Hello,

We sell service robots through dealers to hotels, clinics and office receptions. We now need a wheeled reception and guide robot with a touch screen for a head. It greets visitors, answers questions, leads them to a room and returns to its dock. We expect 2,000 a year. Factory cost should stay under 2,500 euros.

It works indoors, on hard floors and thin carpet. It must:
- pass 700 mm doorways and turn on the spot in a 700 mm aisle
- climb 1 in 12 ramps fully loaded, and stand still on them
- cross 10 mm sills and 30 mm lift gaps
- lead at 1 m/s
- see people's legs, and things lying on the floor
- take 100 N knocks from trolleys and suitcases on its lower body
- weigh under 65 kg, so that two people can load it into a van

Our content is 16:9, so the screen should measure at least 12 inches. Its middle belongs 1.2 to 1.4 m above the floor. It must tilt by itself, from 10 degrees down to 35 degrees up, for seated and standing visitors.

Customers also want a closed compartment for 5 kg, which takes a parcel of 120 x 115 x 170 mm. Card terminals and printers need two USB-A sockets, one USB-C, a wired network socket and 12 V at 3 A.

One charge must last a 12 hour day. Our present dock stays: it gives 32 V at 7 A through two level contacts, 58 and 88 mm above the floor, at the robot's back. A dealer must be able to change the battery without taking the body apart.

Staff need a stop button that cuts the drives without relying on software. They must also be able to wheel a stopped robot aside by hand.

Regards,
Product management

# The design

**What the building asks of the wheels**

I plan for 57 kg, or 62 kg with the load, which is 608 N. A 1 in 12 ramp then pulls back with 51 N. Rolling resistance of 2% adds 12 N, and speeding up at 0.5 m/s² adds 31 N. That makes 94 N, or 4.0 N·m at each of two wheels of 85 mm radius.

Turning on the spot calls for two driven wheels on one axle near the middle of the length. Steering the whole body also aims the screen sideways, so the head needs no pan axis. With 2,500 euros to spend, I leave that motor out.

Geared motors in line with the wheels would fill the base. There are 270 mm between the wheel carriers, and two motors of about 100 mm would leave 70 mm for a battery 136 mm wide. I therefore buy 6.5 inch hub motors, rated at 5 N·m with a 13 N·m peak. At 830 degrees/s they give 1.23 m/s.

**Four casters, and wheels that follow the floor**

Single casters front and rear would leave sideways balance to the wheel springs. A 1 in 12 cross slope gives about 16 N·m. Against 2 x 7.8 N/mm x 200² = 624 N·m/rad, the robot would lean 1.5 degrees before gravity adds to it. Four rigid casters steady it better, but then rigid drive wheels could hang over a dip. Each drive wheel therefore moves 10 mm up and down by itself.

Two springs of 3.9 N/mm, squeezed by 15 mm, press each wheel down with about 116 N. About 37 N of wheel and carrier adds to that, so each wheel stands on some 153 N. At a friction of 0.7 the pair grips with 214 N. At the foot of a ramp both wheels hang 7.5 mm lower and still grip with about 130 N, against the 94 N needed.

The sill sizes the front casters. Loaded, they carry an estimated 205 N. A 75 mm wheel needs 0.93 of its load to climb 10 mm, which is 191 N. A 50 mm wheel needs 1.33, or 273 N, and the tyres would slip. The rear pair carries about 94 N, so 50 mm is enough there. In a 30 mm gap these small wheels sink only 5 mm.

Each carrier is milled from aluminium and slides on two 12 mm hardened rods. The wheel stands 49 mm outside the rods. In plain bushes 57 mm long, friction would take 2 x 0.15 x 49/57, a quarter of the load. Long ball bushings avoid that.

**Weight low down, and a mast**

The base is an 8 mm steel plate and a 5 mm steel deck, joined by posts. Aluminium plates would save about 10 kg, but a tall robot needs that weight near the floor.

The body has large openings for door, ports and back cover. Between apron and door the shell is only 20 mm high, so the shells can't carry the head. Two 20 x 40 mm aluminium profiles do, and the upper shells hang on them.

A 60 N push on the screen, 1.09 m above the deck, puts 33 N·m into each upright. The two screws in its end are 20 mm apart, so one would be pulled with about 1,600 N. A gusset foot with bolts 64 mm apart brings that down to about 500 N.

**Skins and brackets for 2,000 a year**

The 31 body mouldings are PC-ABS, mostly with 3 mm walls. Thermoformed skins need cheaper tools, but each would be trimmed afterwards and have its bosses glued in. Injection moulds form bosses, screw cups and seam fins at once. Seams follow the widest lines where possible, so that most moulds open straight.

The brackets of 3 mm sheet come in 19 kinds. At this volume I don't want a stamping die for each, so they are laser-cut and, but for two flat ones, bent. The sheet also takes M3 and M4 threads directly. A 100 N knock on one skirt screw bends its 20 mm wide tab over a 20 mm lever: 2,000 / 30 = 67 MPa, which mild steel takes.

**A head that nods**

The 14 inch display and its housing weigh about 1.5 kg, with their middle some 65 mm from the pitch axis. That is 1 N·m at worst. A 15 N press at the top of the picture, 137 mm above the axis, gives 2.1 N·m. A geared servo rated at 2.5 N·m, with a 5 N·m peak, covers both.

Hanging the head on the servo's shaft would be simpler, but every push would bend the gearbox. Two ball bearings in an aluminium yoke carry the head, and a key passes only torque. The controller moves it from 15 degrees down to 40 up, and padded stops lie two degrees beyond.

**Compartment, sockets and eyes**

A moulded bin stands on a steel shelf in the chest. Two lugs drop into slots, so the load can't slide forward in a sudden stop. The bin must be lifted by a little over 4 mm to come out. The sockets sit on one board in the apron.

One lidar looks out through a slot 165 to 201 mm above the floor, where it meets legs. It can't see what lies lower, so two depth cameras look outward from the front and a third looks down. 

**Power, stopping and cables**

At a mean draw of 48 W, a 12 hour day takes 576 Wh. A 621 Wh pack would fall short after losing 7% of its capacity. I therefore buy 766 Wh, which leaves 613 Wh with a fifth lost. Its 42 cells of 5 Ah fit a case of 136 x 196 x 84 mm. The pack lies between the wheels and comes out through a hatch below, because the charge panel blocks the middle of the back.

With plain screw holes in the battery's tray, some 7 kg would drop as the last screw came out. The tray has keyholes instead. It hangs on its eased screws until it is slid back by 10 mm.

The stop button opens two relays in series ahead of the wheel driver. A resistor then brakes the motors. Holding a second button opens that loop, so staff can wheel the robot away.

The main harness runs up the mast. Where it passes the deck and the top plate, 32 mm grommets let its plugs through. Motor leads flex in a level loop between two clamps. The head's cable parts at a plug in the neck.

**Putting it together**

Casters, rods and sprung wheels go on the bottom plate first. The deck follows with the mast on it, then the base shells, boards, cameras and brackets. The yoke is built on the bench. Shells mostly close from below upward, but the skirt follows the torso that it laps over. The strapped battery goes in last.

**Against the brief**

- Cost: not costed. Leaving out the pan axis and making the brackets without dies serve it. All parts, with the brakes and the longer base, must be priced against the 2,500 euros before release.
- Doorway: met, 504 mm wide. Turning circle: about 600 mm now, to be checked again with the longer base.
- Ramp: climbing met by calculation. Standing met under power, as the driver holds 61 N against 51 N. Missed when switched off or stopped by the button: with no friction brake, it rolls down at about 0.4 m/s. Each drive wheel needs a spring-applied brake above 51 x 0.085 / 2 = 2.2 N·m, with a hand release for wheeling it aside, at extra cost. Where it fits has to be worked out, as only 10 mm are free between carrier and tyre.
- Sills and gaps: to be tested. The loaded sill leaves only 23 N of grip.
- Thin carpet: not shown. At rated torque the wheels push with 118 N, which leaves 118 - 51 - 31 = 36 N for rolling on the ramp, or 6% of the weight. What carpet takes has to be measured.
- Speed: met, 1.23 m/s. Mass: 57 kg now. Whether the brakes and the longer base stay within the 8 kg left must still be added up.
- Seeing legs and objects: to be tested.
- Knocks: to be tested.
- Screen: met. It is 14 inches, its middle stays between 1,265 and 1,303 mm, and it tilts from 15 down to 40 up.
- Compartment: met, about 135 x 129 x 190 mm inside. The 5 kg bend the steel shelf with only 49 x 156 / 4 / 177 = 11 MPa.
- Sockets and dock contacts: met, with two USB-A, one USB-C, one network socket and 12 V from a 3 A supply. The contacts lie 58 and 88 mm above the floor, at the back, and feed a 32 V charge regulator.
- Running time: to be tested. At the mean draw the pack gives 16 hours when new, and 12.8 hours with a fifth of its capacity lost. That leaves 613 - 576 = 37 Wh a day for holding the new brakes open. Whether this is enough has to be worked out with them. The 48 W don't include the 12 V socket's full 36 W, which would use up those 37 Wh in about an hour, so we must ask what the customers' devices draw.
- Battery change: met, but two people must first lift the robot onto a stand. On loose trestles it could topple, so each dealer gets a steel stand 250 mm high, with one post before the hatch and one behind it. Four M6 screws lock it to the bottom plate. Its feet are 800 mm apart both ways and centred under the robot's weight, so even with the pack and its tray out, which leaves 50 kg or 490 N, a push at the top of the head must reach 490 x 0.4 / 1.65 = 119 N to topple it. So far only the stand's four threads are in the model.
- Stop button and moving by hand: provided, to be tested.

The main weakness is a push on the head. With the wheels held, about 70 N at its top edge tips the robot backward. From behind, 559 x 0.147 / 1.4 = 59 N tips it forward, as the empty robot's weight lies only 147 mm behind the point where the front casters touch the floor. The driver gives way at 61 N, but rolling resistance adds 11 N, so even a slow push can tip it, as can a sudden shove or a blocked wheel. The base must grow longer at both ends, with its front and rear casters further apart, at the cost of some of the 50 mm left on each side in the aisle. How far each pair moves has to be worked out for a shove from the front or from behind on the ramp with the brakes on, and for the sill, where only 23 N of grip is left. A stop from full speed also makes the body nod on its springs, so the longer base must also suit the hardest stop with the new brakes, which is still to be calculated.

The model that follows doesn't have the brakes and the longer base yet. Both must be in it before we release it.

design.py (build123d, millimetres) builds the pieces and their assembly, and ends with product, the parts list, where each made piece names the folder of its shop programs. Its other words: bodies: what moves as one, the first standing still; joins: how the copies of a body hold; joints: a tree, each at 0 in the pose drawn; stops: copies that meet at the end of a range; rolls: how it runs on the floor; springs: their two ends; cables: drawn only; order: each copy with the way it comes from, and how far; show: about six seconds of the product at work; along: threaded on before the wire is fixed; carries: the load of its use; yearly: how many are made in a year; spec: the ratings, loads, sizes and flows of such a product; drives: what moves each axis; tools: tool points with their payload; tolerances: datums, sizes and fits that matter, by piece. Part 1 of 5:

FILE: design.py
"""Reception and guide robot: two sprung hub wheels, four casters, a mast, moulded shells and a tilting screen head."""

import math
from functools import cache
from types import SimpleNamespace

from build123d import *


UP, DOWN, FRONT, BACK, RIGHT, LEFT = (0, 0, 1), (0, 0, -1), (0, -1, 0), (0, 1, 0), (1, 0, 0), (-1, 0, 0)
SIDES = (-1, 1)
FAR = (-400, 400)  # right through the robot

# Mouldings and sheet
WALL = 3
SEAM = 0.6  # between neighbouring shells
BOND = 0.15  # glue line round an inlay
DRAFT = 0.7
CUP_FLOOR, TAB = 2.5, 2.5
FIN_GAP, FIN_LEAD = 0.15, 0.8  # under the wall of the other half, at a fin's root and at its tip
SHEET = 3  # all steel brackets: one diameter of M3 thread; their inside bend radius is the same
CLEAR = {2.2: 2.5, 2.9: 3.2, 3: 3.4, 3.5: 3.9, 4: 4.5, 5: 5.5, 6: 6.6}
PILOT = {2.2: 1.75, 2.9: 2.3, 3.5: 2.8}  # for thread-forming screws
BOARD, BOARD_CORNER = 1.6, 2

# Skins, in rows: height, half width, front, back, y of the widest line, fullness in front, fullness behind
AXLE_Y = 42
SKIRT_SEAM_Y = 8
BASE = [(0, 244, -244, 297, AXLE_Y, 0.17, 0.12), (300, 236, -235, 289, AXLE_Y, 0.22, 0.12)]
CORE = [(160, 230, -140, 283, AXLE_Y, 0, 0.12), (205, 229, -139, 282, AXLE_Y, 0, 0.12)]  # back wall of the lidar slot
BODY = [(z, half, front, back, SKIRT_SEAM_Y, *full) for z, half, front, back, *full in (
    (262, 239, -242, 298, 0.17, 0.17), (282, 230, -230, 284, 0.17, 0.17), (315, 217, -212, 261, 0.16, 0.15), (345, 206, -196, 239, 0.15, 0.13),
    (380, 193, -181, 215, 0.15, 0.11), (420, 179, -168, 192, 0.15, 0.1), (460, 166, -158, 173, 0.16, 0.1), (540, 146, -144, 142, 0.18, 0.11),
    (620, 132, -135, 119, 0.21, 0.12), (700, 122, -131, 105, 0.24, 0.13), (760, 120, -130, 101, 0.23, 0.14), (840, 126, -133, 102, 0.19, 0.13),
    (920, 141, -140, 107, 0.11, 0.09), (1000, 163, -150, 116, 0.02, 0.03), (1060, 177, -156, 122, -0.05, -0.04), (1095, 179, -157, 124, -0.08, -0.08),
    (1130, 166, -154, 124, -0.08, -0.08), (1172, 140, -146, 123, -0.08, -0.08))]
SHOULDERS = [(1015, 262, -176, 190, 40, -0.05, 0), (1044, 240, -157, 178, 40, -0.05, 0), (1070, 220, -137, 166, 42, -0.05, 0), (1096, 198, -112, 152, 44, -0.05, 0),
             (1115, 177, -81, 140, 46, -0.04, 0), (1126, 157, -55, 133, 48, -0.03, 0), (1138, 126, -14, 126, 56, 0, 0), (1148, 104, 18, 122, 68, 0, 0),
             (1157, 88, 34, 119, 76, 0, 0), (1168, 77, 44, 116, 79, 0, 0)]  # a 12 mm finger clears the head when it looks down
NECK = [(1149, 101, 20, 122, 70, 0, 0), (1157, 88, 34, 119, 76, 0, 0), (1170, 76, 43, 116, 78, 0.03, 0.03), (1183, 70, 44, 114, 75, 0.12, 0.12),
        (1200, 69, 22, 112, 62, 0.25, 0.25), (1215, 69, -2, 106, 46, 0.32, 0.32), (1231, 69, -18, 98, 34, 0.35, 0.35), (1269, 69, -22, 90, 32, 0.35, 0.35)]
# The scoop behind an arm: x at the arm's back, z, and how far it turns in toward the chest
ARMPIT = [(127, 735, 0.08), (122, 800, 0.15), (126, 880, 0.14), (135, 955, 0.09), (143, 1000, 0.03), (153, 1032, -0.02), (171, 1070, -0.05), (200, 1108, -0.05)]
ARMPIT_Y = 25
# An arm's rows end with the x of its middle
ARM = [(731, 4, -70, -42, -56, 0.2, 0.2, 128), (739, 7, -79, -29, -54, 0.26, 0.26, 130), (760, 10, -80, -17, -48, 0.3, 0.3, 136),
       (800, 15, -71, -1, -36, 0.3, 0.3, 148), (850, 18, -59, 16, -22, 0.3, 0.3, 158), (900, 18, -52, 25, -14, 0.3, 0.3, 162),
       (960, 18, -52, 25, -14, 0.3, 0.3, 163), (1000, 16, -52, 25, -14, 0.3, 0.3, 165), (1028, 12, -47, 25, -11, 0.28, 0.28, 168),
       (1049, 8, -26, 24, -1, 0.24, 0.24, 172), (1068, 4, -1, 21, 10, 0.2, 0.2, 177)]

# Base shells. Outlines are corners (across, up, radius); some are only right halves.
BASE_BOTTOM, SLOT_FLOOR, SLOT_TOP, RING_TOP, HEM = 27, 165, 201, 279, 281
BASE_FLANGE = 24
BASE_SCREW_TURNS = {"front": (-148, -110, -70, -32), "rear": (35, 70, 110, 145)}
BUMPER_PROUD, BUMPER_BOTTOM, BUMPER_TOP = 8, 24, 69
BUMPER_END = [(-300, 10), (-119, 10), (-119, 46, 8), (-152, 76), (-300, 76)]
WINDOW_Y, WINDOW_Z, WINDOW_LEAN, PANE = -231, 140, 1.5, 2
WINDOW_RECESS = [(34, 121, 12), (60, 176)]
WINDOW_PANE = [(33, 124, 10), (47, 160, 3)]
COVER = [(124, 10), (124, 45, 20), (60, 158, 20), (46, 188, 18)]  # wheel cover, from the axle
COVER_X, COVER_RIM_X, COVER_SEAT_X, COVER_CROWN, COVER_LEAN, COVER_BEVEL = 252, 220, 226, 900, 3, 13
COVER_TOP_WIDTH, COVER_SCREW_Y, COVER_SCREW_Z, COVER_TAB = 80, 11.5, 195, (208, 100)
TYRE_RELIEF, TYRE_RELIEF_CORNER, TYRE_RELIEF_DRAFT = (100, SLOT_FLOOR - WALL), 2, 10  # between these heights the cover's rim ends on its seat's x, clear of the rising tyre
SIDE_LIGHT, SIDE_LIGHT_X = [(126, 59), (93, 59, 3), (69, 102, 3), (73, 113, 3), (54, 147, 3), (72, 158)], 232  # it wraps round the cover's leading bevel, down to this x
LENS_GATE_Y, GATE_RELIEF = 101, (6, 0.6)  # a nick that clears the scar of an inlay's gate
SIDE_BOARD, SIDE_BOARD_AT, SIDE_BOARD_LEAN, SIDE_BOARD_HOLES = (26, 84), (233, 64, 100), 29, [(0, -28), (0, 28)]
CHARGE_PANEL = [(62, BASE_BOTTOM), (60, 149, 10)]
CHARGE_FACE_Y, CHARGE_RIM_Y, CHARGE_SEAT_Y, CHARGE_CUP_X, CHARGE_ROW_Z = 302, 284, 280, 46, 126
CHARGE_BRACKET, CHARGE_FOOT, CHARGE_BOLT_X, CHARGE_BOLT_Y = (116, 62), (24, 36), 42, (225, 247)
CONTACT, CONTACT_Z, CONTACT_SCREW_X, SWITCH_X, JACK_X = (64, 14, 5), (58, 88), 22, -36, 36
RING_TERMINAL = (3.2, 6, 0.8)
RING_SEAM_Y, RING_SCREW_TURN, RING_FLANGE = 150, 20, 30
RING_POST_TURNS = {"front": (-165, -15), "rear": (45, 78, 102, 135)}
VISOR = [(62, 265, 8), (86, 241, 14), (260, 241), (260, 300)]
VISOR_END = [(-300, 215), (-168, 215), (-84, 264, 10), (-84, 310), (-300, 310)]
VISOR_POSTS = [(-196, -126), (-60, -213), (60, -213), (196, -126)]
POD_TURN, POD_Z, POD_DEPTH, POD_FLOOR, POD_WINDOW = -61, 262, 10, (84, 23), (76, 18)
FLOOR_SLOT = [(47, 209, 9), (41, 236, 6)]
FLOOR_SLOT_DEPTH, FLOOR_THROAT, FLOOR_CAMERA_AT, FLOOR_CAMERA_TILT = 9, 16, (0, -224, 230.5), 25  # it sees down to 56 degrees: the floor from 155 ahead of its lenses

# Skirt and apron
SKIRT_OUT, SKIRT_IN = -3.5, -0.5  # the skirt laps over apron and torso
APRON_OPENING = [(93, 381, 52), (104, 690), (104, 740)]
APRON = [(99, 375, 56), (108, 690), (108, 710), (94, 710, 8), (69, 735, 14)]
APRON_BEVEL, APRON_LAND = [(480, 11), (690, 3)], 1.2  # the skirt's bevel round the apron: its width at two heights, and the edge that is left
APRON_PANEL, APRON_RISE = [(78, 398, 36), (83, 583)], 2.2
SKIRT_NOSE, SKIRT_NOSE_RISE = (68, 52, 355), 3  # the prow at the hem: half its foot and half its flat, and the height at which it has faded out
SKIRT_TOP = [(-300, 716), (-52, 716, 4), (-41, 688, 8), (25, 688, 8), (36, 716, 4), (340, 716)]
SKIRT_SCREW_Y, SKIRT_SCREW_Z = 20, (322, 482, 660)
SKIRT_FINS, SHELL_FIN = {"front": (296, 390, 450, 550, 625), "back": (304, 398, 458, 558, 633)}, (1.8, 4, 8)  # heights; thickness, depth and reach past the seam
SKIRT_RIBS, SHELL_RIB = {"front": [(30, 374), (85, 374), (150, 440)], "back": [(45, 510), (100, 510), (150, 440)]}, (1.8, 8)  # x and top; root and height
LOWER_FRAME_Y, WAIST_Y = -140, -88
SKIRT_BOSSES = {LOWER_FRAME_Y: (122, 368), WAIST_Y: (114, 535)}  # x, z
APRON_BOSSES = {LOWER_FRAME_Y: (62, 440), WAIST_Y: (70, 706)}
PORT_PANEL, PORT_Z, PORT_BOARD_Y, PORT_BOARD = (98, 80, 9), 667, -114, (126, 76)
PORT_PANEL_BOSS, PORT_APRON_BOSS, PORT_PLUGS = (41, 31), (57, 18), {"signals": (0, 2), "supply": (0, -30)}
# Mouths to the USB-A, RJ45, USB-C and 5.5 x 2.1 standards: across, up, width, height
PORTS = {"USB-A socket": [(-24, 19, 7, 14.4), (24, 19, 7, 14.4)], "Network socket": [(-24, -16, 16, 16.5)], "Power outlet": [(0, -16, 10, 10)], "USB-C socket": [(24, -16, 9, 3.4)]}
PORT_HEIGHT, USB_C_HEIGHT, USB_C_WELL = 16, 7.5, (13, 7.2, 2)  # the well takes the largest USB-C overmould, 12.35 x 6.5, down to the socket

# Torso
TORSO_BOTTOM, NECK_SEAM_Z = 678, 1157
CHEST = [(85, 756, 30), (93, 930), (96, 1030), (96, 1200)]
SILL_BEVEL, SILL_LAND = [(756, 10), (782, 2)], 1.5  # the torso's bevel round the door: its width at two heights, and the edge that is left
GRILLE = [(58, 979, 26), (83, 1008, 14), (110, 1010), (110, 1200)]
GRILLE_SLOT, GRILLE_PITCH, GRILLE_Z, GRILLE_ROWS = (20, 1.1), (23, 4.4), 988, 12
GRILLE_OPEN_X, GRILLE_BLIND, GRILLE_BORDER = 60, 0.6, 4  # slots further out than the speakers are blind
SPEAKER_Y, SPEAKER_X, SPEAKER_Z, SPEAKER_HOLES, SPEAKER_BOX, GRILLE_BOSS = -114, 27, 1016, 32, (36, 40), (76, 1024)
NECKLINE = [(96, -200), (96, -124), (103, -101, 6), (93, -73), (113, -34, 60), (101, 30, 100), (80, 84)]  # seen from above
COLLAR_FRONT = [(-130, -45), (-93, -73), (0, -113), (93, -73), (130, -45)]
CHEST_LIGHT = [(0, -146), (52, -135), (84, -108), (80, -92), (68, -98), (44, -121), (0, -131)]
LIGHT_PANEL_BOSS, CHEST_BOARD_HOLES, CHEST_PLUG = (90, -95), [(-20, -121), (20, -121)], (42, -121)
CHEST_BOARD = [(0, -146, 150), (54, -134, 30), (80, -107, 3), (72, -99, 3), (55, -116, 3)]  # a crescent under the lens
CHEST_LAMPS = [(7, -137.5), (20, -135.5), (33, -132.5), (46, -128.5), (60, -119), (72, -107)]  # on the lens's middle line
TORSO_FINS = [(-90, 745), (90, 696), (90, 748), (90, 1096)]  # turn and height; those of the two halves lie side by side
BACK_COVER, BACK_SCREWS, STOP_Z, STOP_SEAT_Y = [(62, 765, 16), (66, 1075, 16)], (40, (796, 975)), 975, 104
RELEASE_Z, RELEASE_SEAT_Y, RELEASE_WELL = 1035, 110, 26  # the free-wheel button, under the thumb of whoever pushes
# y, z. The front pair stands far enough forward for a straight driver to pass the arm
TORSO_SCREWS = [(-63, 872), (-61, 983), (58, 872), (62, 983)]
NAPE_SCREW, NAPE_POST = (76, 1149), 30  # under the neck's seam, into a standoff on the yoke
ARM_WALL, FOREARM_WALL = 2.2, 2
ARM_LINE, ARM_GROOVE = [(-38, 1100), (-38, 970, 10), (60, 988), (60, 1100)], (1.2, 0.4)  # the shoulder pad's outline; width and depth
ARM_FINS, ARM_FIN = (820, 885, 1000), (1.4, 2.5, 3)
FOREARM = [(-100, 776), (0, 740), (50, 740), (50, 897), (-8, 907, 20), (-100, 884)]
ARM_MOUNTS = [(134, -30, 985), (134, 4, 985), (134, -12, 1012), (110, -40, 752), (110, -26, 772)]  # three at the shoulder, two where the hand lies on the hip
ARM_SCREWS, FOREARM_SCREWS = [(-14, 955), (-14, 918)], [(-21, 856), (-38, 796)]
DOOR_MAGNETS, MAGNET, DOOR_NOTCH, DOOR_NOTCH_Z = [(-66, 978), (66, 978)], (8, 3), (6, 16, 1.5), 990
DOOR_HOOK, DOOR_PLAY = (40, 2.5, 4), 0.3  # the door's lower edge hooks behind the torso's sill: width, thickness and depth
DOOR_FOOT_RIB, DOOR_RIM_RIB, DOOR_RIB_X = (1.2, 3, 0.5), (1.2, 5, 0.5), 32  # two stand the door's foot off the shelf's lip and swing clear under the tray, and two lie over the tray's rim
COLLAR_MAGNETS = [(x, y) for x in (-70, 70) for y in (-50, -4)]

# Head and neck. The head's own frame: x across, y up the screen, z toward the visitor.
HEAD, HEAD_AT, HEAD_TILT, PITCH_RANGE = (330, 224, 20), (0, -3, 1294), 17, (-15, 40)
HEAD_DEPTH, HEAD_SEAM, HEAD_WALL, GLASS, TAPE = 25, 19, 2.5, 1.6, 0.5  # the glass with its tape
SCREEN, PANEL = (310, 174), (315, 185)  # a 14 inch 16:9 panel
HEAD_CAMERA, LIGHT_SENSOR_X = (-68, 101), -48
MICROPHONE_X, MICROPHONE_BOARD, MICROPHONE_Y, MICROPHONE_HOLES = (-115, -45, 45, 115), (250, 17), -99.5, [(-100, 2), (30, 2), (100, 2)]
REAR_MICROPHONE_X, MICROPHONE_ROW_Y, MICROPHONE_Z, MICROPHONE_PORT_Z = (-80, 80), 4.4, -10, -13.5
BOOT, BOOT_POCKET, BOOT_DUCT, BOOT_SQUEEZE = (7.6, 8, 4.8), (4.4, 5.4, 2.6), 2, 0.3  # one duct from each microphone to its own port
HEAD_HUB, HEAD_HUB_AT = (40, 22, 4), (15, -50)
NECK_PLUG, NECK_SOCKET_Z, NECK_SOCKET_EAR, PLUG_WAY = (20, 9, 14), 1176, 15, 11  # the head's cable, and the width of the slots that its plug passes
HEAD_SLOTS = [(58, 9), (38, 9), (-15, 18)]  # up the side, length
HEAD_SCREWS = [(-137, -101), (137, -101), (-137, 101), (0, 101), (137, 101)]
HEAD_PLATE_Z, HEAD_PLATE_T, HEAD_CABLE_X, MICROPHONE_PLUG_X = -17, 3, -35, -28
PIVOT_IN_HEAD, BARREL = (-50, -54), 27
THROAT = (41, 1203)  # where the barrel ends below: the head's back stays 25 from it when it nods
EAR_X, EAR_T, EAR_FOOT, EAR_SCREW, EAR_LUG = 76, 10, 42, 36, 8
HUB_CIRCLE, HUB_SET_X, SERVO_CIRCLE, SERVO_PILOT, SERVO_SHAFT = 23, 61, 35, 25, 8  # the 42 mm gearbox flange
KEY, KEY_SEAT, KEY_START, KEYWAY_TOP = (2, 2, 14), 2.8, 8, 5  # DIN 6885 for an 8 mm shaft
CHEEK_X, CHEEK_T, CHEEK_R, CHEEK_FOOT, CHEEK_SCREW_Y = 44, 12, 22.5, (50, 100), (59, 91)
PITCH_BEARING, BEARING_SEAT, HUB_JOURNAL = (15, 24, 5), 23.99, 14.98  # 6802 with C3 play: only its outer ring is pressed, into an M7 seat, and the hub slides in by hand
PRESS, SLIP = 0.02, 0.02  # of dowels
TIE_Y, TIE_Z, TIE, TIE_SCREW, NECK_SCREW_X = 78, 1184, (12, 35), 6, 22
TIE_DOWEL, TIE_DOWEL_Z = (4, 16), 13  # two in each end of the tie bring both bearings' seats into line
OVERTRAVEL, STOP_DOWEL, STOP_BUFFER, STOP_PIN, STOP_TURN = 2, (6, 20), (8, 7), (28, 20), -22  # the pin: length, reach, and its angle when the head is upright

PLATE_Z, PLATE_T, DECK_T, TOP_Z = 30, 8, 5, 1060
PLATE_TOP, DECK_TOP, TOP_FACE = PLATE_Z + PLATE_T, SLOT_TOP + DECK_T, TOP_Z + DECK_T
WHEEL_R, WHEEL_W, WHEEL_X, AXLE_D, TRAVEL = 85, 45, 200, 16, 10
CARRIER, ROD_X, ROD_Y, ROD_D, ROD_SEAT, SET_SCREW_X, SET_SCREW_WELL = (32, 124, 64), 151, 46, 12, 4, 7, 10
CARRIER_TOP, CARRIER_INSIDE = WHEEL_R + CARRIER[2] / 2, ROD_X - CARRIER[0] / 2
ROD_SEAT_D, SEAT_POSITION = ROD_D + 0.02, 0.04  # as bored, before the zinc
BUSH, BUSH_SEAT, BUSH_SHOULDER = (21, 57), 61, 15  # LM12LUU ball bushing, the depth of its seat, and the bore that it stops on
SPRING_SEAT, SPRING_SPIGOT, SPRING_SEAT_BORE = (28, 2), (20.8, 3), 13  # a flange with a spigot on each side; the lower one stays 1 above the bushing's seal
SPRING_FOOT, SPRING_TOP = CARRIER_TOP + SPRING_SEAT[1], SLOT_TOP - SPRING_SPIGOT[1] - SPRING_SEAT[1]
# 3.9 N/mm and 58 N each: with the unsprung mass, 153 N on a drive wheel, which takes the robot over a 10 mm sill
SPRING = {"wire": 2.5, "outer": 27, "active_coils": 7, "free_length": 92, "fitted_length": SPRING_TOP - SPRING_FOOT}
POST_D, POSTS, STOP_PAD = 16, [(-140, -48), (140, -48), (-162, 142), (162, 142)], (12, 3)
BAR_THREAD, BAR_CHAMFER = (6, 17), 0.5
# The right-hand caster of each pair. Its room in the bottom plate has a mouth toward the shell; its beam has a span, a width and a thickness.
FRONT_CASTER = SimpleNamespace(name="Front caster", at=(118, -151), turn=36, height=100, radius=37.5, width=25, trail=20, plate=60, holes=48, race=44,
                               room=122, mouth=90, beam=(124, 60, 5), foot=28, screw=(82, 20), bolt=16)
REAR_CASTER = SimpleNamespace(name="Caster", at=(131, 213), turn=141, height=70, radius=25, width=18, trail=18, plate=50, holes=38, race=36,
                              room=94, mouth=64, beam=(104, 50, SHEET), foot=22, screw=(67, 12), bolt=12)
BEAM_CORNER = 6
BATTERY, BATTERY_Y, BATTERY_PAD, STRAP_W, STRAP_SCREW = (136, 196, 84), 28, (6, 4), 70, (84, 22)  # it lies lengthwise, clear of the motors' leads; the pad: free and squeezed
BATTERY_PLUG, BATTERY_PLUG_AT, PLUG_GRIP = (22, 11, 24), (-10, -58), 0.02  # a socket grips its plug by so much a side
HATCH, HATCH_SCREW, KEY_HOLE = (188, 208, 6), (101, 60), 8  # the battery comes out below, on its tray
HATCH_SLIDE, HATCH_KEYHOLE = 10, 10.5  # the tray hangs on its eased screws until it is slid back by so much; their heads pass the keyholes
STAND_BOLTS = [(-35, -110), (35, -110), (-50, 175), (50, 175)]  # M6 threads that lock the robot to the dealer's stand
LEAD_POST, LEAD_GRIP, LEAD_CLAMP_Z, LEAD_CLAMP_Y, LEAD_LOOP_Y = 25, 5.8, 27, 74, -15  # a motor's lead is clamped above the axle and under the deck, and flexes in the loop between
MAST_X, MAST_Y, MAST, MAST_PORT = 91, 20, (20, 40), 10
MAST_IN, MAST_OUT, MAST_FRONT, MAST_REAR = MAST_X - MAST[0] / 2, MAST_X + MAST[0] / 2, MAST_Y - MAST[1] / 2, MAST_Y + MAST[1] / 2
FOOT_SCREW_Z, FOOT_BOLTS = (40, 85, 130), [(17, -32), (17, 32)]
RIB_BOLT_X, RIB_BOLT_Y, RIB_TAB = (112, 130), 16, (20, 28)
LOWER_FRAME_BOLT_X, LOWER_FRAME_BOLT_Y = (-114, 114), -124
WAIST_SCREW_Z, BAY_SCREW_Z, TORSO_BRACKET_Z = (590, 670), (810,), (885, 950)
BAY_FLOOR, BAY_HEIGHT, BAY_FRONT, BAY_DEPTH, SHELF_LIP, SHELF_SCREW_Y = 770, 198, -103, 132, 20, (-76, -14)
BAY_TRAY, BAY_TRAY_WALL, BAY_TRAY_RIM, BAY_TRAY_TAPER = [(0, -132, 200), (77, -109, 6), (72.5, 28.5, 5.5)], 2.5, 193, 2  # it follows the door, and a load of 135 x 129 x 190 stays below its rim
BAY_TRAY_GRIP, BAY_TRAY_GRIP_Z = (76, 24), 160
BAY_LUG, BAY_LUG_AT, BAY_SLOT, BAY_LUG_PLAY = (30, 2.5, 4), (36, -83), (33, 8, 1), 0.5  # two lugs drop into the shelf; the tray is lifted by their height to come out
TRAY, TRAY_Y, TRAY_POST, TRAY_SCREW = (104, 80, 16), -27, 20, (38, 28)
SPEAKER_BOLTS, LAMP_NOTCH = [(-40, -84), (40, -84)], (50, 84, -92)  # top plate and speaker bracket are cut back over the lamps: from x, to x, to y
COMPUTER, COMPUTER_Z, COMPUTER_HOLES, COMPUTER_SCREW_Z, FAN_HOLES = (146, 102), 555, (68, 46), (495, 615), 25
USB_HUB, USB_HUB_Z, USB_HUB_EAR, USB_HUB_PITCH = (104, 30, 18), 501, 57, 12
ANTENNAS = [(-60, 640), (0, 640), (60, 640)]
BOARD_POST, BACK_POST = 8, 55
CHEST_BOARD_Z = TOP_Z - BOARD_POST  # its top face: it hangs under a tongue of the top plate
POWER_BOARD, POWER_BOARD_Y, POWER_HOLES = (140, 120), -82, [(x, y) for x in (-65, 65) for y in (-55, 55)]
POWER_PLUGS = {"battery": (-58, 36), "charger": (-50, 54), "switch": (-43.6, 19.4), "motors": (56, 36), "brake": (35, 19), "relays": (41, 10.2), "stop": (62, -3.75), "computer": (-46, -53), "outlet": (-16, -53),
               "hub": (1.5, -53), "controller": (26, -53)}
BRAKE_PEG = (1.8, (4.8, 3.5))  # the hole that keys the brake loop's header
CONTROL_PLUGS = {"power": (4, -35), "lidar": (-25, -35), "chest light": (30, -35), "servo": (-24, 35), "driver": (0, 35), "computer": (25, 35),
                 "left light": (-42, -12), "right light": (42, -12), "battery": (-42, 12), "relays": (42, 12), "charger": (-11, 35)}
CONTROL_BOARD, CONTROL_HOLES = (96, 84), [(x, y) for x in (-43, 43) for y in (-37, 37)]
DRIVER, DRIVER_Y, DRIVER_HOLES = (150, 97, 31), 190, [(x, y) for x in (-70, 70) for y in (-30, 30)]
CHARGER, CHARGER_AT, CHARGER_HOLES = (56, 100, 28), (-122, 150), [(0, -44), (0, 44)]
RESISTOR, RESISTOR_AT, RESISTOR_HOLES, RESISTOR_LUG = (47.5, 65, 24), (122, 150), [(x, y) for x in (-18.5, 18.5) for y in (-17.5, 17.5)], 44  # the deck is its heat sink
CABLE_HOLES, MOTOR_LEAD_HOLES, NECK_HOLE = [(-95, -52), (95, -52), (0, 112)], [(-54, 112), (54, 112)], (0, 66)
GROMMET, GROMMET_LIP = (32, 40, 44), 2  # bore, hole and lips: every plug passes; a lip's thickness
CLIP_REACH, CLIP_RISE, CLIP_FOOT, CLIP_LOOP, TRUNK_X, RELEASE_LEAD_X, TRUNK_CLIP_Z = 11, 9, 3, (6.2, 9), 18, 30, 880
LIDAR_Y, LIDAR_D, LIDAR_HOLES = -176, 48, 25
DEPTH_CAMERA, DEPTH_CAMERA_HOLES, CAMERA_BOLT, CAMERA_HOLES = (78, 20, 16), 22, 42, 10
CAMERA_SOCKET_Y, CAMERA_PLUG_ROOM = -4, (18, 12)
FISHEYE_Y, FISHEYE_BOLTS = -215, [(-10, -199), (10, -199)]
ANGLE, ANGLE_HOLES, ANGLE_BOLT = (16, 68, 24), (14, 60), 16
BLOCK, BLOCK_BOLT = (14, 52, 12), 20


# ---------------------------------------------------------------- outlines, skins and moulded features

def level(z):
    return Plane.XY.offset(z)


def facing(y):
    """Sketch plane at y, with x across and z up; its normal points to the front."""
    return Plane(origin=(0, y, 0), x_dir=RIGHT, z_dir=FRONT)


def flank(x):
    """Sketch plane at x, with y across and z up; its normal points to the right."""
    return Plane(origin=(x, 0, 0), x_dir=BACK, z_dir=RIGHT)


def seat(point, out):
    """A screw's place: z points out of the hole, toward the driver."""
    out = Vector(out)
    return Plane(origin=point, x_dir=out.cross(Vector(UP)).cross(out) if abs(out.Z) < 0.9 else Vector(RIGHT), z_dir=out).location


ORIGIN = seat((0, 0, 0), UP)


def both(half):
    """A whole outline from its right half."""
    return [*half, *((-c[0], *c[1:]) for c in reversed(half) if c[0])]


def oblong(width, height, radius, at=(0, 0)):
    return [(at[0] + x * width / 2, at[1] + y * height / 2, radius) for x, y in ((-1, -1), (1, -1), (1, 1), (-1, 1))]


def square(half_x, half_y):
    return [(x * half_x, y * half_y) for x in SIDES for y in SIDES]


def polar(radius, degrees):
    return radius * math.cos(math.radians(degrees)), radius * math.sin(math.radians(degrees))


def outline(corners, grow=0):
    """A face through corners (u, v, radius), grown all round."""
    points = [Vector(*c[:2]) for c in corners]
    hand = math.copysign(1, sum(a.cross(b).Z for a, b in zip(points, points[1:] + points[:1])))
    runs = []
    for k, corner in enumerate(corners):
        into, onward = (points[k] - points[k - 1]).normalized(), (points[(k + 1) % len(points)] - points[k]).normalized()
        point = points[k] + (into + onward).cross(Vector(0, 0, hand)) * (grow / (1 + into.dot(onward)))
        if len(corner) < 3 or not corner[2]:
            runs.append([point])
            continue
        radius = max(corner[2] + grow * math.copysign(1, into.cross(onward).Z * hand), 0.4)
        half = math.acos(into.dot(onward)) / 2
        cut = radius * math.tan(half)
        runs.append([point - into * cut, point + (onward - into).normalized() * (radius / math.cos(half) - radius), point + onward * cut])
    edges = []
    for run, following in zip(runs, runs[1:] + runs[:1]):
        edges += [Edge.make_three_point_arc(*run)] if len(run) == 3 else []
        edges += [Edge.make_line(run[-1], following[0])] if (run[-1] - following[0]).length > 1e-6 else []
    face = Face(Wire(edges))
    return face if face.normal_at().Z > 0 else -face


def bent(points, thickness=SHEET):
    """The section of bent sheet: points follow one face, and the metal lies to their left."""
    points = [Vector(*p) for p in points]
    ways = [(b - a).normalized() for a, b in zip(points, points[1:])]
    near, far = [], []
    for point, into, onward in zip(points, ways[:1] + ways, ways + ways[-1:]):
        other = point + Vector(0, 0, 1).cross(into + onward) * (thickness / (1 + into.dot(onward)))
        turn = into.cross(onward).Z
        radii = (0, 0) if abs(turn) < 1e-9 else (2 * thickness, thickness) if turn > 0 else (thickness, 2 * thickness)
        near.append((point.X, point.Y, radii[0]))
        far.append((other.X, other.Y, radii[1]))
    return outline(near + far[::-1])


def prism(plane, face, depth):
    return Solid.extrude(plane * face, plane.z_dir * depth)


def pan(plane, corners, steps):
    """A drafted body: the outline, grown by so much at each height above the plane."""
    return Solid.make_loft([plane.offset(height) * outline(corners, grow).outer_wire() for height, grow in steps], ruled=True)


def row_at(rows, z):
    """The row at height z, on curves that never overshoot the given rows."""
    steps = [b[0] - a[0] for a, b in zip(rows, rows[1:])]
    rates = [[(v - u) / h for u, v in zip(a, b)] for a, b, h in zip(rows, rows[1:], steps)]
    slopes = [rates[0], *([2 * p * q / (p + q) if p * q > 0 else 0 for p, q in zip(a, b)] for a, b in zip(rates, rates[1:])), rates[-1]]
    k = max(0, min(sum(r[0] <= z for r in rows) - 1, len(steps) - 1))
    h, t = steps[k], (z - rows[k][0]) / steps[k]
    return [(1 + 2 * t) * (1 - t) ** 2 * a + t * (1 - t) ** 2 * h * p + t * t * (3 - 2 * t) * b + t * t * (t - 1) * h * q
            for a, b, p, q in zip(rows[k], rows[k + 1], slopes[k], slopes[k + 1])]


def on_row(row, turn):
    z, half, front, back, widest, full_front, full_back, *middle = row
    c, s = polar(1, turn)
    full = (full_front + full_back) / 2 + (full_back - full_front) / 2 * s
    v = s * (1 + full * c * c)
    return Vector(sum(middle) + half * c * (1 + full * s * s), widest + (back - front) / 2 * v + ((back + front) / 2 - widest) * v * v, z)


def normal(rows, z, turn):
    row = row_at(rows, z)
    return (on_row(row, turn + 0.1) - on_row(row, turn - 0.1)).cross(on_row(row_at(rows, z + 2), turn) - on_row(row_at(rows, z - 2), turn)).normalized()


def spot(rows, z, turn, inset=0):
    """The point at height z that lies so far under the skin; turn is 0 on the right and -90 in front."""
    out = normal(rows, z, turn)
    flat = Vector(out.X, out.Y)
    return on_row(row_at(rows, z), turn) - flat * (inset / flat.length ** 2)


def skin_y(rows, x, z, inset, end):
    """The y at which the skin passes x and z, in front (-1) or behind (1)."""
    low, high = 0, 180
    for _ in range(24):
        turn = (low + high) / 2
        point = spot(rows, z, end * turn, inset)
        low, high = (turn, high) if point.X > x else (low, turn)
    return point.Y


def closed(points):
    return Wire([Edge.make_spline(points, periodic=True, parameters=list(range(len(points) + 1)))])


def hoop(rows, z, inset=0, start=90):
    return closed([spot(rows, z, start + 15 * k, inset) for k in range(24)])


def heights(rows, count):
    return [rows[0][0] + (rows[-1][0] - rows[0][0]) * k / (count - 1) for k in range(count)]


def arcs(rows, z, inset):
    """A plate's outline inside a skin, in twelve arcs."""
    return Face(Wire([Edge.make_three_point_arc(*(spot(rows, z, turn + step, inset) - Vector(0, 0, z) for step in (0, 15, 30))) for turn in range(0, 360, 30)]))


@cache
def body(inset=0):
    return Solid.make_loft([hoop(BODY, z, inset) for z in heights(BODY, 25)])


@cache
def shoulders(inset=0):
    return Solid.make_loft([hoop(SHOULDERS, z, inset) for z in heights(SHOULDERS, 14)])


@cache
def apron_panel(inset=0):
    """The apron's raised middle, which fades out upward."""
    fade = lambda z: min(max((APRON_PANEL[1][1] - z) / (APRON_PANEL[1][1] - APRON_PANEL[0][1]), 0), 1)
    skin = Solid.make_loft([hoop(BODY, z, inset - 0.3 - APRON_RISE * fade(z) ** 2) for z in heights(BODY, 25)])
    return skin & prism(facing(-60), outline(both(APRON_PANEL), -inset), 200)


def armpit(inset=0):
    rows, sections = [(z, x, slant) for x, z, slant in ARMPIT], []
    for y in (-170, 140):
        points = []
        for z in heights(rows, 12):
            (_, x, slant), rise = row_at(rows, z), (row_at(rows, z + 2)[1] - row_at(rows, z - 2)[1]) / 4
            points.append(Vector(x + slant * (y - ARMPIT_Y) - inset * math.hypot(1, rise), y, z))
        corners = [points[-1], Vector(240, y, points[-1].Z), Vector(240, y, points[0].Z), points[0]]
        sections.append(Wire([Edge.make_spline(points, parameters=list(range(12))), *(Edge.make_line(a, b) for a, b in zip(corners, corners[1:]))]))
    return Solid.make_loft(sections, ruled=True)


@cache
def chest(inset=0):
    """The body under its sloping shoulders."""
    return body(inset) & shoulders(inset).fuse(prism(level(SHOULDERS[0][0]), outline(oblong(700, 700, 0)), -800))


@cache
def torso(inset=0):
    return chest(inset) - armpit(inset)


@cache
def base(inset=0, half="front"):
    """The lower base: wall, bevel, floor and back wall of the lidar slot."""
    steps = [(BASE, BASE_BOTTOM - 12 * inset, inset), (BASE, SLOT_FLOOR - 4 - 0.4 * inset, inset), (BASE, SLOT_FLOOR - inset, 3.5 + 0.4 * inset),
             (CORE, SLOT_FLOOR + 1 - inset, inset), (CORE, SLOT_TOP - inset, inset)]
    return Solid.make_loft([hoop(*step, 90 if half == "front" else -90) for step in steps], ruled=True)


@cache
def ring(inset=0, half="front"):
    steps = [(SLOT_TOP - 12 * inset, inset), (RING_TOP - 2.5 - 0.4 * inset, inset), (RING_TOP - inset, 2.5 + 0.4 * inset)]
    return Solid.make_loft([hoop(BASE, *step, 90 if half == "front" else -90) for step in steps], ruled=True)


@cache
def band(inset=0):
    """The base's plain wall, run on past both ends."""
    return Solid.make_loft([hoop(BASE, z, inset) for z in (-20, 330)], ruled=True)


WINDOW = Plane(Location((0, WINDOW_Y, WINDOW_Z), (90 - WINDOW_LEAN, 0, 0)))


def window_recess(inset=0):
    return pan(WINDOW.offset(-inset), both([(x, z - WINDOW_Z, *r) for x, z, *r in WINDOW_RECESS]), [(0, 0.5 * inset), (20, 20 + 0.5 * inset)])


def cover_body(inset=0):
    """A wheel cover's body, about the axle: rim, bevel and crowned face."""
    crown = Solid.make_cylinder(COVER_CROWN - inset, 400, Plane(origin=(-COVER_CROWN, 0, -100)))
    sides = pan(flank(0), both(COVER), [(COVER_RIM_X - 10 * inset, 0.2 * inset - inset), (COVER_RIM_X + 15 - 0.3 * inset, -0.3 - inset), (COVER_X + 2, -COVER_BEVEL - 1.3 * inset)])
    return sides & Pos(COVER_X, 0, BASE_BOTTOM) * Rot(0, -COVER_LEAN, 0) * crown


def wheel_arches():
    arch = outline(both(COVER), SEAM) + outline(oblong(COVER_TOP_WIDTH, 60, 0, (0, SLOT_TOP)), SEAM)
    return [Pos(0, AXLE_Y) * prism(flank(side * 190), arch.face(), side * 150) for side in SIDES]


def pod(side):
    """A sensor pod's floor: x along it, y up, z out."""
    turn = POD_TURN if side > 0 else 180 - POD_TURN
    out = normal(BASE, POD_Z, turn)
    out = Vector(out.X, out.Y).normalized()
    return Plane(origin=spot(BASE, POD_Z, turn, POD_DEPTH), x_dir=Vector(UP).cross(out), z_dir=out)


def pod_pocket(side, inset=0):
    width, height = POD_FLOOR
    steps = [(-inset, width + inset, height + 1.6 * inset), (14, width + 42 + 3.6 * inset, height + 9 + 2 * inset)]
    return Solid.make_loft([pod(side).offset(z) * outline(oblong(w, h, h / 2 - 1)).outer_wire() for z, w, h in steps], ruled=True)


def floor_funnel(inset=0):
    """The mouth through which the third depth camera sees the floor."""
    y, top = spot(BASE, FLOOR_SLOT[0][1], -90).Y, FLOOR_SLOT[1][1]
    throat = both([(FLOOR_SLOT[1][0] - 1, top - 1 - FLOOR_THROAT, 4), (FLOOR_SLOT[1][0] - 2, top - 1, 4)])
    steps = [(FLOOR_SLOT_DEPTH, throat, -0.1), (FLOOR_SLOT_DEPTH - 2.2 + 0.5 * inset, throat, 0), (0.5 * inset - 1, both(FLOOR_SLOT), 0)]
    return Solid.make_loft([facing(y + depth) * outline(corners, inset + grow).outer_wire() for depth, corners, grow in steps], ruled=True)


@cache
def arm(inset=0):
    """The right arm; its sections crowd toward hand and shoulder."""
    low, high = ARM[0][0] + max(inset, 0), ARM[-1][0] - max(inset, 0)
    wires = []
    for k in range(26):
        z = low + (high - low) * (0.3 * k / 25 + 0.35 * (1 - math.cos(math.pi * k / 25)))
        row, above, below = (row_at(ARM, z + step) for step in (0, 2, -2))
        lean = lambda i: inset * math.hypot(1, (above[i] - below[i]) / 4)
        row[1:4] = row[1] - lean(7), row[2] + lean(2), row[3] - lean(3)
        wires.append(closed([on_row(row, 180 + 18 * j) for j in range(20)]))
    return Solid.make_loft(wires)


def arm_inboard(shift=0):
    """All that lies inboard of the seam between an arm's shells."""
    points = [Vector(row_at(ARM, min(max(z, ARM[0][0] - 4), ARM[-1][0] + 4))[7] + shift, z) for z in range(ARM[0][0] - 45, ARM[-1][0] + 60, 15)]
    corners = [points[-1], Vector(40, points[-1].Y), Vector(40, points[0].Y), points[0]]
    return prism(facing(150), Face(Wire([Edge.make_spline(points), *(Edge.make_line(a, b) for a, b in zip(corners, corners[1:]))])), 350)


HEAD_PLACE = Location(HEAD_AT, (90 - HEAD_TILT, 0, 0))
PIVOT = (HEAD_PLACE * Pos(0, *PIVOT_IN_HEAD)).position


def round_pivot(radius, degrees):
    """y and z of a point beside the pitch axis; 0 degrees is behind it."""
    y, z = polar(radius, degrees)
    return PIVOT.Y + y, PIVOT.Z + z


def round_head(radius, behind, ahead):
    """Two corners that take an outline from a point behind the pitch axis, over it at this radius, to a point ahead."""
    spokes = [(y - PIVOT.Y, z - PIVOT.Z) for y, z, *_ in (behind, ahead)]
    start, end = (math.degrees(math.atan2(z, y) + way * math.acos(radius / math.hypot(y, z))) % 360 for (y, z), way in zip(spokes, (1, -1)))
    quarter = (end - start) / 4
    return [(*round_pivot(radius / math.cos(math.radians(quarter)), start + k * quarter), radius) for k in (1, 3)]


@cache
def neck(inset=0):
    nape = (160, 1162)
    profile = [(0, 1130), (nape[0], 1130), nape, *round_head(BARREL, nape, THROAT), (*THROAT, 1), (THROAT[0], 1180), (0, nape[1])]
    return Solid.make_loft([hoop(NECK, z, inset) for z in heights(NECK, 17)]) & prism(flank(-120), outline(profile, -inset), 240)


def behind_neck_seam(shift=0):
    points = [Vector(row_at(NECK, min(max(z, NECK[0][0]), NECK[-1][0]))[4] + shift, z) for z in range(NECK[0][0] - 40, NECK[-1][0] + 50, 10)]
    corners = [points[-1], Vector(220, points[-1].Y), Vector(220, points[0].Y), points[0]]
    return prism(flank(-160), Face(Wire([Edge.make_spline(points), *(Edge.make_line(a, b) for a, b in zip(corners, corners[1:]))])), 320)


def chest_opening(grow=0):
    return prism(facing(-90), outline(both(CHEST), grow), 150)


def neckline(grow=0):
    """What the torso leaves open on top, for light panel and collar."""
    return prism(level(1035), outline(both(NECKLINE), grow), 200)


def before_collar(shift=0):
    points = [Vector(x, y + shift) for x, y in COLLAR_FRONT]
    corners = [points[-1], Vector(points[-1].X, -220), Vector(points[0].X, -220), points[0]]
    return prism(level(1000), Face(Wire([Edge.make_spline(points), *(Edge.make_line(a, b) for a, b in zip(corners, corners[1:]))])), 200)


def chest_light(grow=0):
    radii = (140, 70, 10, 4, 8, 45, 130)
    return prism(level(1030), outline(both([(*c, r) for c, r in zip(CHEST_LIGHT, radii)]), grow), 100)


def pin(at, diameter, start, end):
    """A plain round from start to end along a seat's axis."""
    return at * Solid.make_cylinder(diameter / 2, end - start, level(start))


def turned(*profile):
    """A solid of revolution about z, from (radius, z) corners."""
    return Solid.revolve(Face(Wire.make_polygon([(r, 0, z) for r, z in profile])), 360, Axis.Z)


def cone(at, diameter, start, end):
    """A drafted round that has its diameter at start, and widens toward end."""
    plane = Plane(origin=(0, 0, start), z_dir=UP if end > start else DOWN)
    return at * Solid.make_cone(diameter / 2, diameter / 2 + abs(end - start) * math.tan(math.radians(DRAFT)), abs(end - start), plane)


def core_pin(at, diameter, length):
    """A drafted blind hole that has its diameter at the seat."""
    slope = math.tan(math.radians(DRAFT))
    return at * turned((0, 1), (diameter / 2 + slope, 1), (diameter / 2 - length * slope, -length), (0, -length))


def boss(at, screw=3.5, length=50):
    """A cored boss for a thread-forming screw, from its end face back to the wall."""
    return cone(at, 2 * screw, 0, -length) - core_pin(at, PILOT[screw], length + 1)


def cup(at, bore=6.6, length=60):
    """A screw cup, from the face that it stands on out to the wall."""
    return cone(at, bore + 4, 0, length)


def cup_bore(at, screw=3, bore=6.6, length=60):
    return cone(at, bore, CUP_FLOOR, length) + pin(at, CLEAR[screw], -1, CUP_FLOOR + 1)


def magnet_boss(at):
    return cone(at, MAGNET[0] + 3.4, 0, -50) - [pin(at, MAGNET[0] + BOND, -MAGNET[1], 1), core_pin(at, MAGNET[0] - 1.2, 51)]


def holes(seats, diameter, depth=12):
    return [pin(at, diameter, -depth, depth) for at in seats]


def countersink(at):
    """For an M3 countersunk screw whose head lies flush at the seat."""
    return at * Rot(0, 0, 45) * turned((0, -8), (CLEAR[3] / 2, -8), (CLEAR[3] / 2, -1.66), (4.36, 1), (0, 1))


def slotted_tab(at, reach, width=14, flat_seat=True):
    """A level tab that runs from a screw at the origin along +y to a wall; its slot is open to the core."""
    slope, sections = math.tan(math.radians(DRAFT)), []
    for y in (-6, 6, reach):
        grow, drop = (y + 6) * slope, (max(y - 6, 0) if flat_seat else y) * slope
        sections.append(facing(y) * outline(both([(width / 2 + grow, -drop), (width / 2 + grow, TAB - 6 * slope + grow)])).outer_wire())
    tab = Solid.make_loft(sections, ruled=True)
    return at * (tab - prism(level(-1), outline(oblong(CLEAR[3], 16 + CLEAR[3], CLEAR[3] / 2, (0, -8))), 6))


def seam_fin(rows, z, turn, inset, toward, size, skin):
    """A fin inside a shell that reaches past the seam, under the wall of the other half; it runs out in the skin behind it."""
    (thickness, depth, reach), slope, toward = size, math.tan(math.radians(DRAFT)), Vector(toward)
    out = normal(rows, z, turn)
    plane = Plane(origin=spot(rows, z, turn, inset), x_dir=out - toward * out.dot(toward), z_dir=toward)
    blade = pan(plane, oblong(depth + 8, thickness, 0, (4 - depth / 2, 0)), [(-22 * depth, 22 * depth * slope), (reach, -reach * slope)])
    tongue = plane * prism(facing(5), outline([(-9, -2), (-FIN_GAP, -2), (-FIN_GAP, 0), (-FIN_LEAD, reach), (-9, reach)]), 10)
    return (blade & (plane * box(FAR, FAR, (-400, -SEAM / 2))) & skin) + (blade & tongue)


def shell_rib(x, top, end):
    """An upright rib inside the skirt, which fades out at both ends."""
    (root, height), slope, sections = SHELL_RIB, math.tan(math.radians(DRAFT)), []
    for k in range(9):
        z = HEM + 6 + (top - HEM - 6) * k / 8
        wall, rise = skin_y(BODY, x, z, SKIRT_IN, end), height * (1 - (k / 4 - 1) ** 4) - 2 * (k % 8 == 0)
        sections.append(Wire.make_polygon([(x + way * (root / 2 - depth * slope), wall - end * depth, z) for way, depth in ((-1, -8), (1, -8), (1, rise), (-1, rise))]))
    return Solid.make_loft(sections)


def head_frame_body(inset=0):
    return pan(level(0), oblong(*HEAD), [(0, -2), (-1.6, -0.3), (-HEAD_SEAM, 0)] if not inset else [(-GLASS - inset, -0.3 - inset), (-HEAD_DEPTH, 0.1 - inset)])


def head_back_body(inset=0):
    return pan(level(0), oblong(*HEAD), [(-HEAD_SEAM - SEAM + 4 * inset, -0.9 * inset), (3 - HEAD_DEPTH + 0.4 * inset, -0.05 - inset), (inset - HEAD_DEPTH, -3 - 0.4 * inset)])


def charge_panel_body(inset=0):
    depth = CHARGE_FACE_Y - CHARGE_RIM_Y
    return pan(facing(CHARGE_RIM_Y), both(CHARGE_PANEL), [(4 * inset, -0.9 * inset), (2 + 0.4 * inset - depth, -0.3 - inset), (inset - depth, -2.3 - 0.4 * inset)])


def box(x, y, z):
    """A block between (low, high) on each axis."""
    return Solid.make_box(x[1] - x[0], y[1] - y[0], z[1] - z[0], Plane((x[0], y[0], z[0])))


# ---------------------------------------------------------------- where things sit

def base_screws(half):
    return [seat(spot(CORE, SLOT_TOP, turn, BASE_FLANGE / 2 + 1), UP) for turn in BASE_SCREW_TURNS[half]]


def ring_posts(half):
    return [seat(spot(BASE, RING_TOP, turn, RING_FLANGE - 10), UP) for turn in RING_POST_TURNS[half]]


def ring_bracket_place(side):
    """On the deck, with its upright against the ring's wall; its own -y points outward."""
    turn = RING_SCREW_TURN if side > 0 else 180 - RING_SCREW_TURN
    out = normal(BASE, DECK_TOP, turn)
    return Plane(origin=spot(BASE, DECK_TOP, turn, WALL + 0.1), x_dir=Vector(UP).cross(out), z_dir=UP).location


RING_LEAN = math.degrees(math.asin(normal(BASE, DECK_TOP, RING_SCREW_TURN).Z))


def angle_holes(lean=0):
    return [Rot(-lean, 0, 0) * seat((0, 0, z), FRONT) for z in ANGLE_HOLES]


def ring_screws():
    return [ring_bracket_place(side) * at * Pos(0, 0, WALL + 0.1) for side in SIDES for at in angle_holes(RING_LEAN)]

def skirt_pads(side):
    """The flats inside the skirt's back that lie on the ribs' tabs."""
    pads = []
    for z in SKIRT_SCREW_Z:
        turn = min((k / 20 for k in range(200)), key=lambda t: abs(spot(BODY, z, t).Y - SKIRT_SCREW_Y))
        out, point = normal(BODY, z, turn), spot(BODY, z, turn, SKIRT_IN + 0.8)
        pads.append(seat((side * point.X, SKIRT_SCREW_Y, z), Vector(side * out.X, math.sin(math.radians(DRAFT)), out.Z).normalized()))
    return pads


def skirt_screws():
    return [at * Pos(0, 0, WALL + 0.8) for side in SIDES for at in skirt_pads(side)]


def frame_bosses(table):
    return [seat((side * x, y, z), BACK) for y, (x, z) in table.items() for side in SIDES]


def port_bosses(half_sizes):
    return [seat((x, PORT_BOARD_Y, PORT_Z + z), BACK) for x, z in square(*half_sizes)]


def side_board_place(end):
    """The light board in a wheel cover, at its leading end; its lamps face outward."""
    x, y, z = SIDE_BOARD_AT
    return Pos(x - BOARD, end * y, z) * Rot(end * SIDE_BOARD_LEAN, 0, 0) * flank(0).location


def side_board_bosses(end):
    return [side_board_place(end) * seat((*hole, BOARD), DOWN) for hole in SIDE_BOARD_HOLES]


def torso_cups():
    return [seat((MAST_OUT + SHEET, y, z), RIGHT) for y, z in TORSO_SCREWS] + [seat((CHEEK_X + CHEEK_T + NAPE_POST, *NAPE_SCREW), RIGHT)]


def arm_mounts(side=1):
    return [seat((side * x, y, z), (-side, 0, 0)) for x, y, z in ARM_MOUNTS]


def arm_seats(table, side=1):
    return [seat((side * row_at(ARM, z)[7], y, z), (-side, 0, 0)) for y, z in table]


def back_cups():
    return [seat((side * BACK_SCREWS[0], BAY_FRONT + BAY_DEPTH + SHEET + BACK_POST, z), BACK) for side in SIDES for z in BACK_SCREWS[1]]


def charge_cups():
    return [seat((side * CHARGE_CUP_X, CHARGE_SEAT_Y, PLATE_TOP + z), BACK) for side in SIDES for z in ANGLE_HOLES]


def dock_camera_bosses():
    return [seat((side * CAMERA_HOLES, CHARGE_FACE_Y - 10, CHARGE_ROW_Z), FRONT) for side in SIDES]


def contact_screws():
    return [seat((side * CONTACT_SCREW_X, CHARGE_FACE_Y - WALL, z), FRONT) for z in CONTACT_Z for side in SIDES]


TERMINAL_SEATS = [seat((0, CHARGE_FACE_Y, z), FRONT) for z in CONTACT_Z]


def neck_seats(end):
    """On the tie's front (-1) or back (1) face."""
    return [seat((side * NECK_SCREW_X, TIE_Y + end * TIE[0] / 2, TIE_Z), BACK) for side in SIDES]


def head_bosses():
    """The frame's bosses for the head plate, the microphone board and the camera."""
    return ([seat((x, y, HEAD_PLATE_Z + HEAD_PLATE_T), DOWN) for x, y in HEAD_SCREWS], [seat((x, MICROPHONE_Y - y, MICROPHONE_Z), DOWN) for x, y in MICROPHONE_HOLES],
            [seat((HEAD_CAMERA[0] + side * 11, HEAD_CAMERA[1], -10), DOWN) for side in SIDES])


STOP_SEAT, RELEASE_SEAT = seat((0, STOP_SEAT_Y, STOP_Z), BACK), seat((0, RELEASE_SEAT_Y, RELEASE_Z), BACK)
GRILLE_SEATS = [seat((side * GRILLE_BOSS[0], SPEAKER_Y, GRILLE_BOSS[1]), BACK) for side in SIDES]
LIGHT_PANEL_SEATS = [seat((side * LIGHT_PANEL_BOSS[0], LIGHT_PANEL_BOSS[1], TOP_FACE), DOWN) for side in SIDES]
CHEST_SEATS = [seat((x, y, TOP_Z), DOWN) for x, y in CHEST_BOARD_HOLES]
DOOR_SEATS = [seat((x, BAY_FRONT, z), BACK) for x, z in DOOR_MAGNETS]
TRAY_TOP = TOP_FACE + TRAY_POST + SHEET + TRAY[2]
COLLAR_SEATS = [seat((x, y, TRAY_TOP), DOWN) for x, y in COLLAR_MAGNETS]


# ---------------------------------------------------------------- base shells

def fisheye_hole():
    return pin(seat((0, WINDOW_Y, WINDOW_Z), FRONT), 14, -WALL - 1, 80)


def charge_notch():
    return prism(facing(400), outline(both([(CHARGE_PANEL[0][0], -40), CHARGE_PANEL[0], CHARGE_PANEL[1]]), SEAM), 400 - CHARGE_SEAT_Y + 10)


def make_base_shell(half):
    front = half == "front"
    with BuildPart() as shell:
        add(base(0, half))
        add(box(FAR, (-400, AXLE_Y) if front else (AXLE_Y, 400), FAR), mode=Mode.INTERSECT)
        add(wheel_arches(), mode=Mode.SUBTRACT)
        add(window_recess() if front else charge_notch(), mode=Mode.SUBTRACT)
        bosses = [boss(at * Pos(0, 0, -13) * Rot(180, 0, 0)) for at in base_screws(half)]
        add(base(WALL, half) - [window_recess(WALL), *bosses], mode=Mode.SUBTRACT)
        with BuildSketch(level(SLOT_TOP - 2 * WALL)):
            add(arcs(CORE, SLOT_TOP, BASE_FLANGE))
        extrude(amount=4 * WALL, mode=Mode.SUBTRACT)
        screw_tips = holes([at * Pos(0, ANGLE_BOLT) for at in RING_BRACKET_PLACES], 6)
        add(holes(base_screws(half), PILOT[3.5]) + ([fisheye_hole()] if front else screw_tips), mode=Mode.SUBTRACT)
    return shell.part


def make_base_front():
    return make_base_shell("front")


def make_base_rear():
    return make_base_shell("rear")


def bumper_body(less=0):
    steps = ((BUMPER_BOTTOM, 3), (BUMPER_BOTTOM + 3, 0), (BUMPER_TOP - 6, 0), (BUMPER_TOP, BUMPER_PROUD - 1.5))
    return Solid.make_loft([hoop(BASE, z, inset + less - BUMPER_PROUD) for z, inset in steps], ruled=True)


def make_bumper():
    with BuildPart() as bumper:
        add(bumper_body())
        with BuildSketch(flank(0)):
            add(outline(BUMPER_END))
        extrude(amount=FAR[1], both=True, mode=Mode.INTERSECT)
        add(band(), mode=Mode.SUBTRACT)
    return bumper.part


def make_base_window():
    with BuildPart() as pane:
        with BuildSketch():
            add(outline(both([(x, z - WINDOW_Z, r) for x, z, r in WINDOW_PANE])))
            Circle(6.5, mode=Mode.SUBTRACT)
        extrude(amount=PANE)
    return pane.part


def side_light(end, grow=0):
    return prism(flank(SIDE_LIGHT_X - grow), outline([(end * y, *rest) for y, *rest in SIDE_LIGHT], grow), 50)


def cover_screws():
    return [seat((COVER_SEAT_X, end * COVER_SCREW_Y, COVER_SCREW_Z), RIGHT) for end in SIDES]


def cover_tabs():
    return [Plane(origin=(COVER_TAB[0], end * COVER_TAB[1], PLATE_Z), x_dir=BACK, z_dir=DOWN).location for end in SIDES]


def tyre_relief(grow=0):
    """The notch in a wheel cover's rim, behind the base shell."""
    (low, high), (depth, flare) = TYRE_RELIEF, polar(2 * (COVER_SEAT_X - COVER_RIM_X), TYRE_RELIEF_DRAFT)
    corners = [(COVER_SEAT_X - depth, low - flare), *((COVER_SEAT_X, z, TYRE_RELIEF_CORNER) for z in TYRE_RELIEF), (COVER_SEAT_X - depth, high + flare)]
    return prism(facing(FAR[1]), outline(corners, grow), FAR[1] - FAR[0])


def make_wheel_cover(end):
    """Its light lies at this end, which leads."""
    with BuildPart() as cover:
        add(cover_body())
        with BuildSketch(flank(COVER_SEAT_X)):  # the flange that its two screws go through
            with Locations((0, SLOT_TOP - SEAM)):
                Rectangle(COVER_TOP_WIDTH, 26, align=(Align.CENTER, Align.MAX))
        extrude(amount=WALL)
        add([box(FAR, FAR, (0, BASE_BOTTOM)), box((200, COVER_SEAT_X), FAR, (SLOT_FLOOR + 8, 300))], mode=Mode.SUBTRACT)
        add(cover_body(WALL), mode=Mode.SUBTRACT)
        add(tyre_relief(), mode=Mode.SUBTRACT)
        add([(feature & cover_body(1)) for feature in [boss(at, 2.9) for at in side_board_bosses(end)] + [slotted_tab(at, 40) for at in cover_tabs()]])
        add([side_light(end)] + holes(cover_screws(), CLEAR[3], 4), mode=Mode.SUBTRACT)
        with BuildSketch(flank(COVER_RIM_X)):
            with Locations((end * LENS_GATE_Y, SIDE_LIGHT[0][1])):
                Rectangle(GATE_RELIEF[0], 2 * GATE_RELIEF[1])
        extrude(amount=50, mode=Mode.SUBTRACT)
    return cover.part


def make_side_lens(end):
    with BuildPart() as lens:
        add(cover_body())
        add(side_light(end, -BOND), mode=Mode.INTERSECT)
        add(cover_body(WALL), mode=Mode.SUBTRACT)
    return lens.part


def make_wheel_cover_right():
    return make_wheel_cover(-1)


def make_wheel_cover_left():
    return make_wheel_cover(1)


def make_side_lens_right():
    return make_side_lens(-1)


def make_side_lens_left():
    return make_side_lens(1)


def make_charge_panel():
    with BuildPart() as panel:
        add(charge_panel_body())
        add(charge_panel_body(WALL), mode=Mode.SUBTRACT)
        add([cup(at, length=CHARGE_FACE_Y - CHARGE_SEAT_Y - 1) for at in charge_cups()] + [boss(at, 2.9, 8) for at in dock_camera_bosses()])
        add([cup_bore(at) for at in charge_cups()] + holes(contact_screws(), CLEAR[3], 5) + holes(TERMINAL_SEATS, 7, 5), mode=Mode.SUBTRACT)
        with BuildSketch(facing(CHARGE_FACE_Y)):
            for x, diameter in ((SWITCH_X, 19.3), (0, 12.6), (JACK_X, 16.3)):
                with Locations((x, CHARGE_ROW_Z)):
                    Circle(diameter / 2)
        extrude(amount=WALL, mode=Mode.SUBTRACT)
    return panel.part


def visor_end(grow=0):
    return prism(flank(-300), outline(VISOR_END, grow), 600)


def visor_notch(grow=0):
    draft = math.tan(math.radians(DRAFT))
    return pan(facing(-60), both(VISOR), [(0, grow + 150 * draft), (220, grow - 70 * draft)]) & visor_end(grow)


def bezel_opening(grow=0):
    return prism(facing(spot(BASE, FLOOR_SLOT[0][1], -90).Y + WALL + 3), outline(both(FLOOR_SLOT), 2 + grow), 80)


def bezel_seat():
    """The opening for the floor bezel, with its glue line and the nick for its gate."""
    opening = bezel_opening(BOND)
    (_, front, bottom), (_, back, _) = opening.bounding_box().min, opening.bounding_box().max
    return opening + box((-GATE_RELIEF[0] / 2, GATE_RELIEF[0] / 2), (front, back), (bottom - GATE_RELIEF[1], bottom + 1))


def make_ring_half(half, drilled=True):
    with BuildPart() as shell:
        add(ring(0, half))
        add(box(FAR, (-400, RING_SEAM_Y - SEAM / 2) if half == "front" else (RING_SEAM_Y + SEAM / 2, 400), FAR), mode=Mode.INTERSECT)
        add(ring(WALL, half), mode=Mode.SUBTRACT)
        with BuildSketch(level(RING_TOP - 2 * WALL)):
            add(arcs(BASE, RING_TOP, RING_FLANGE))
        extrude(amount=4 * WALL, mode=Mode.SUBTRACT)
        add(holes(ring_posts(half), 4), mode=Mode.SUBTRACT)
        if half == "front":
            add([visor_notch(), bezel_seat()] + [countersink(at) for at in ring_screws() if drilled], mode=Mode.SUBTRACT)
    return shell.part


def make_ring_front(drilled=True):
    return make_ring_half("front", drilled)
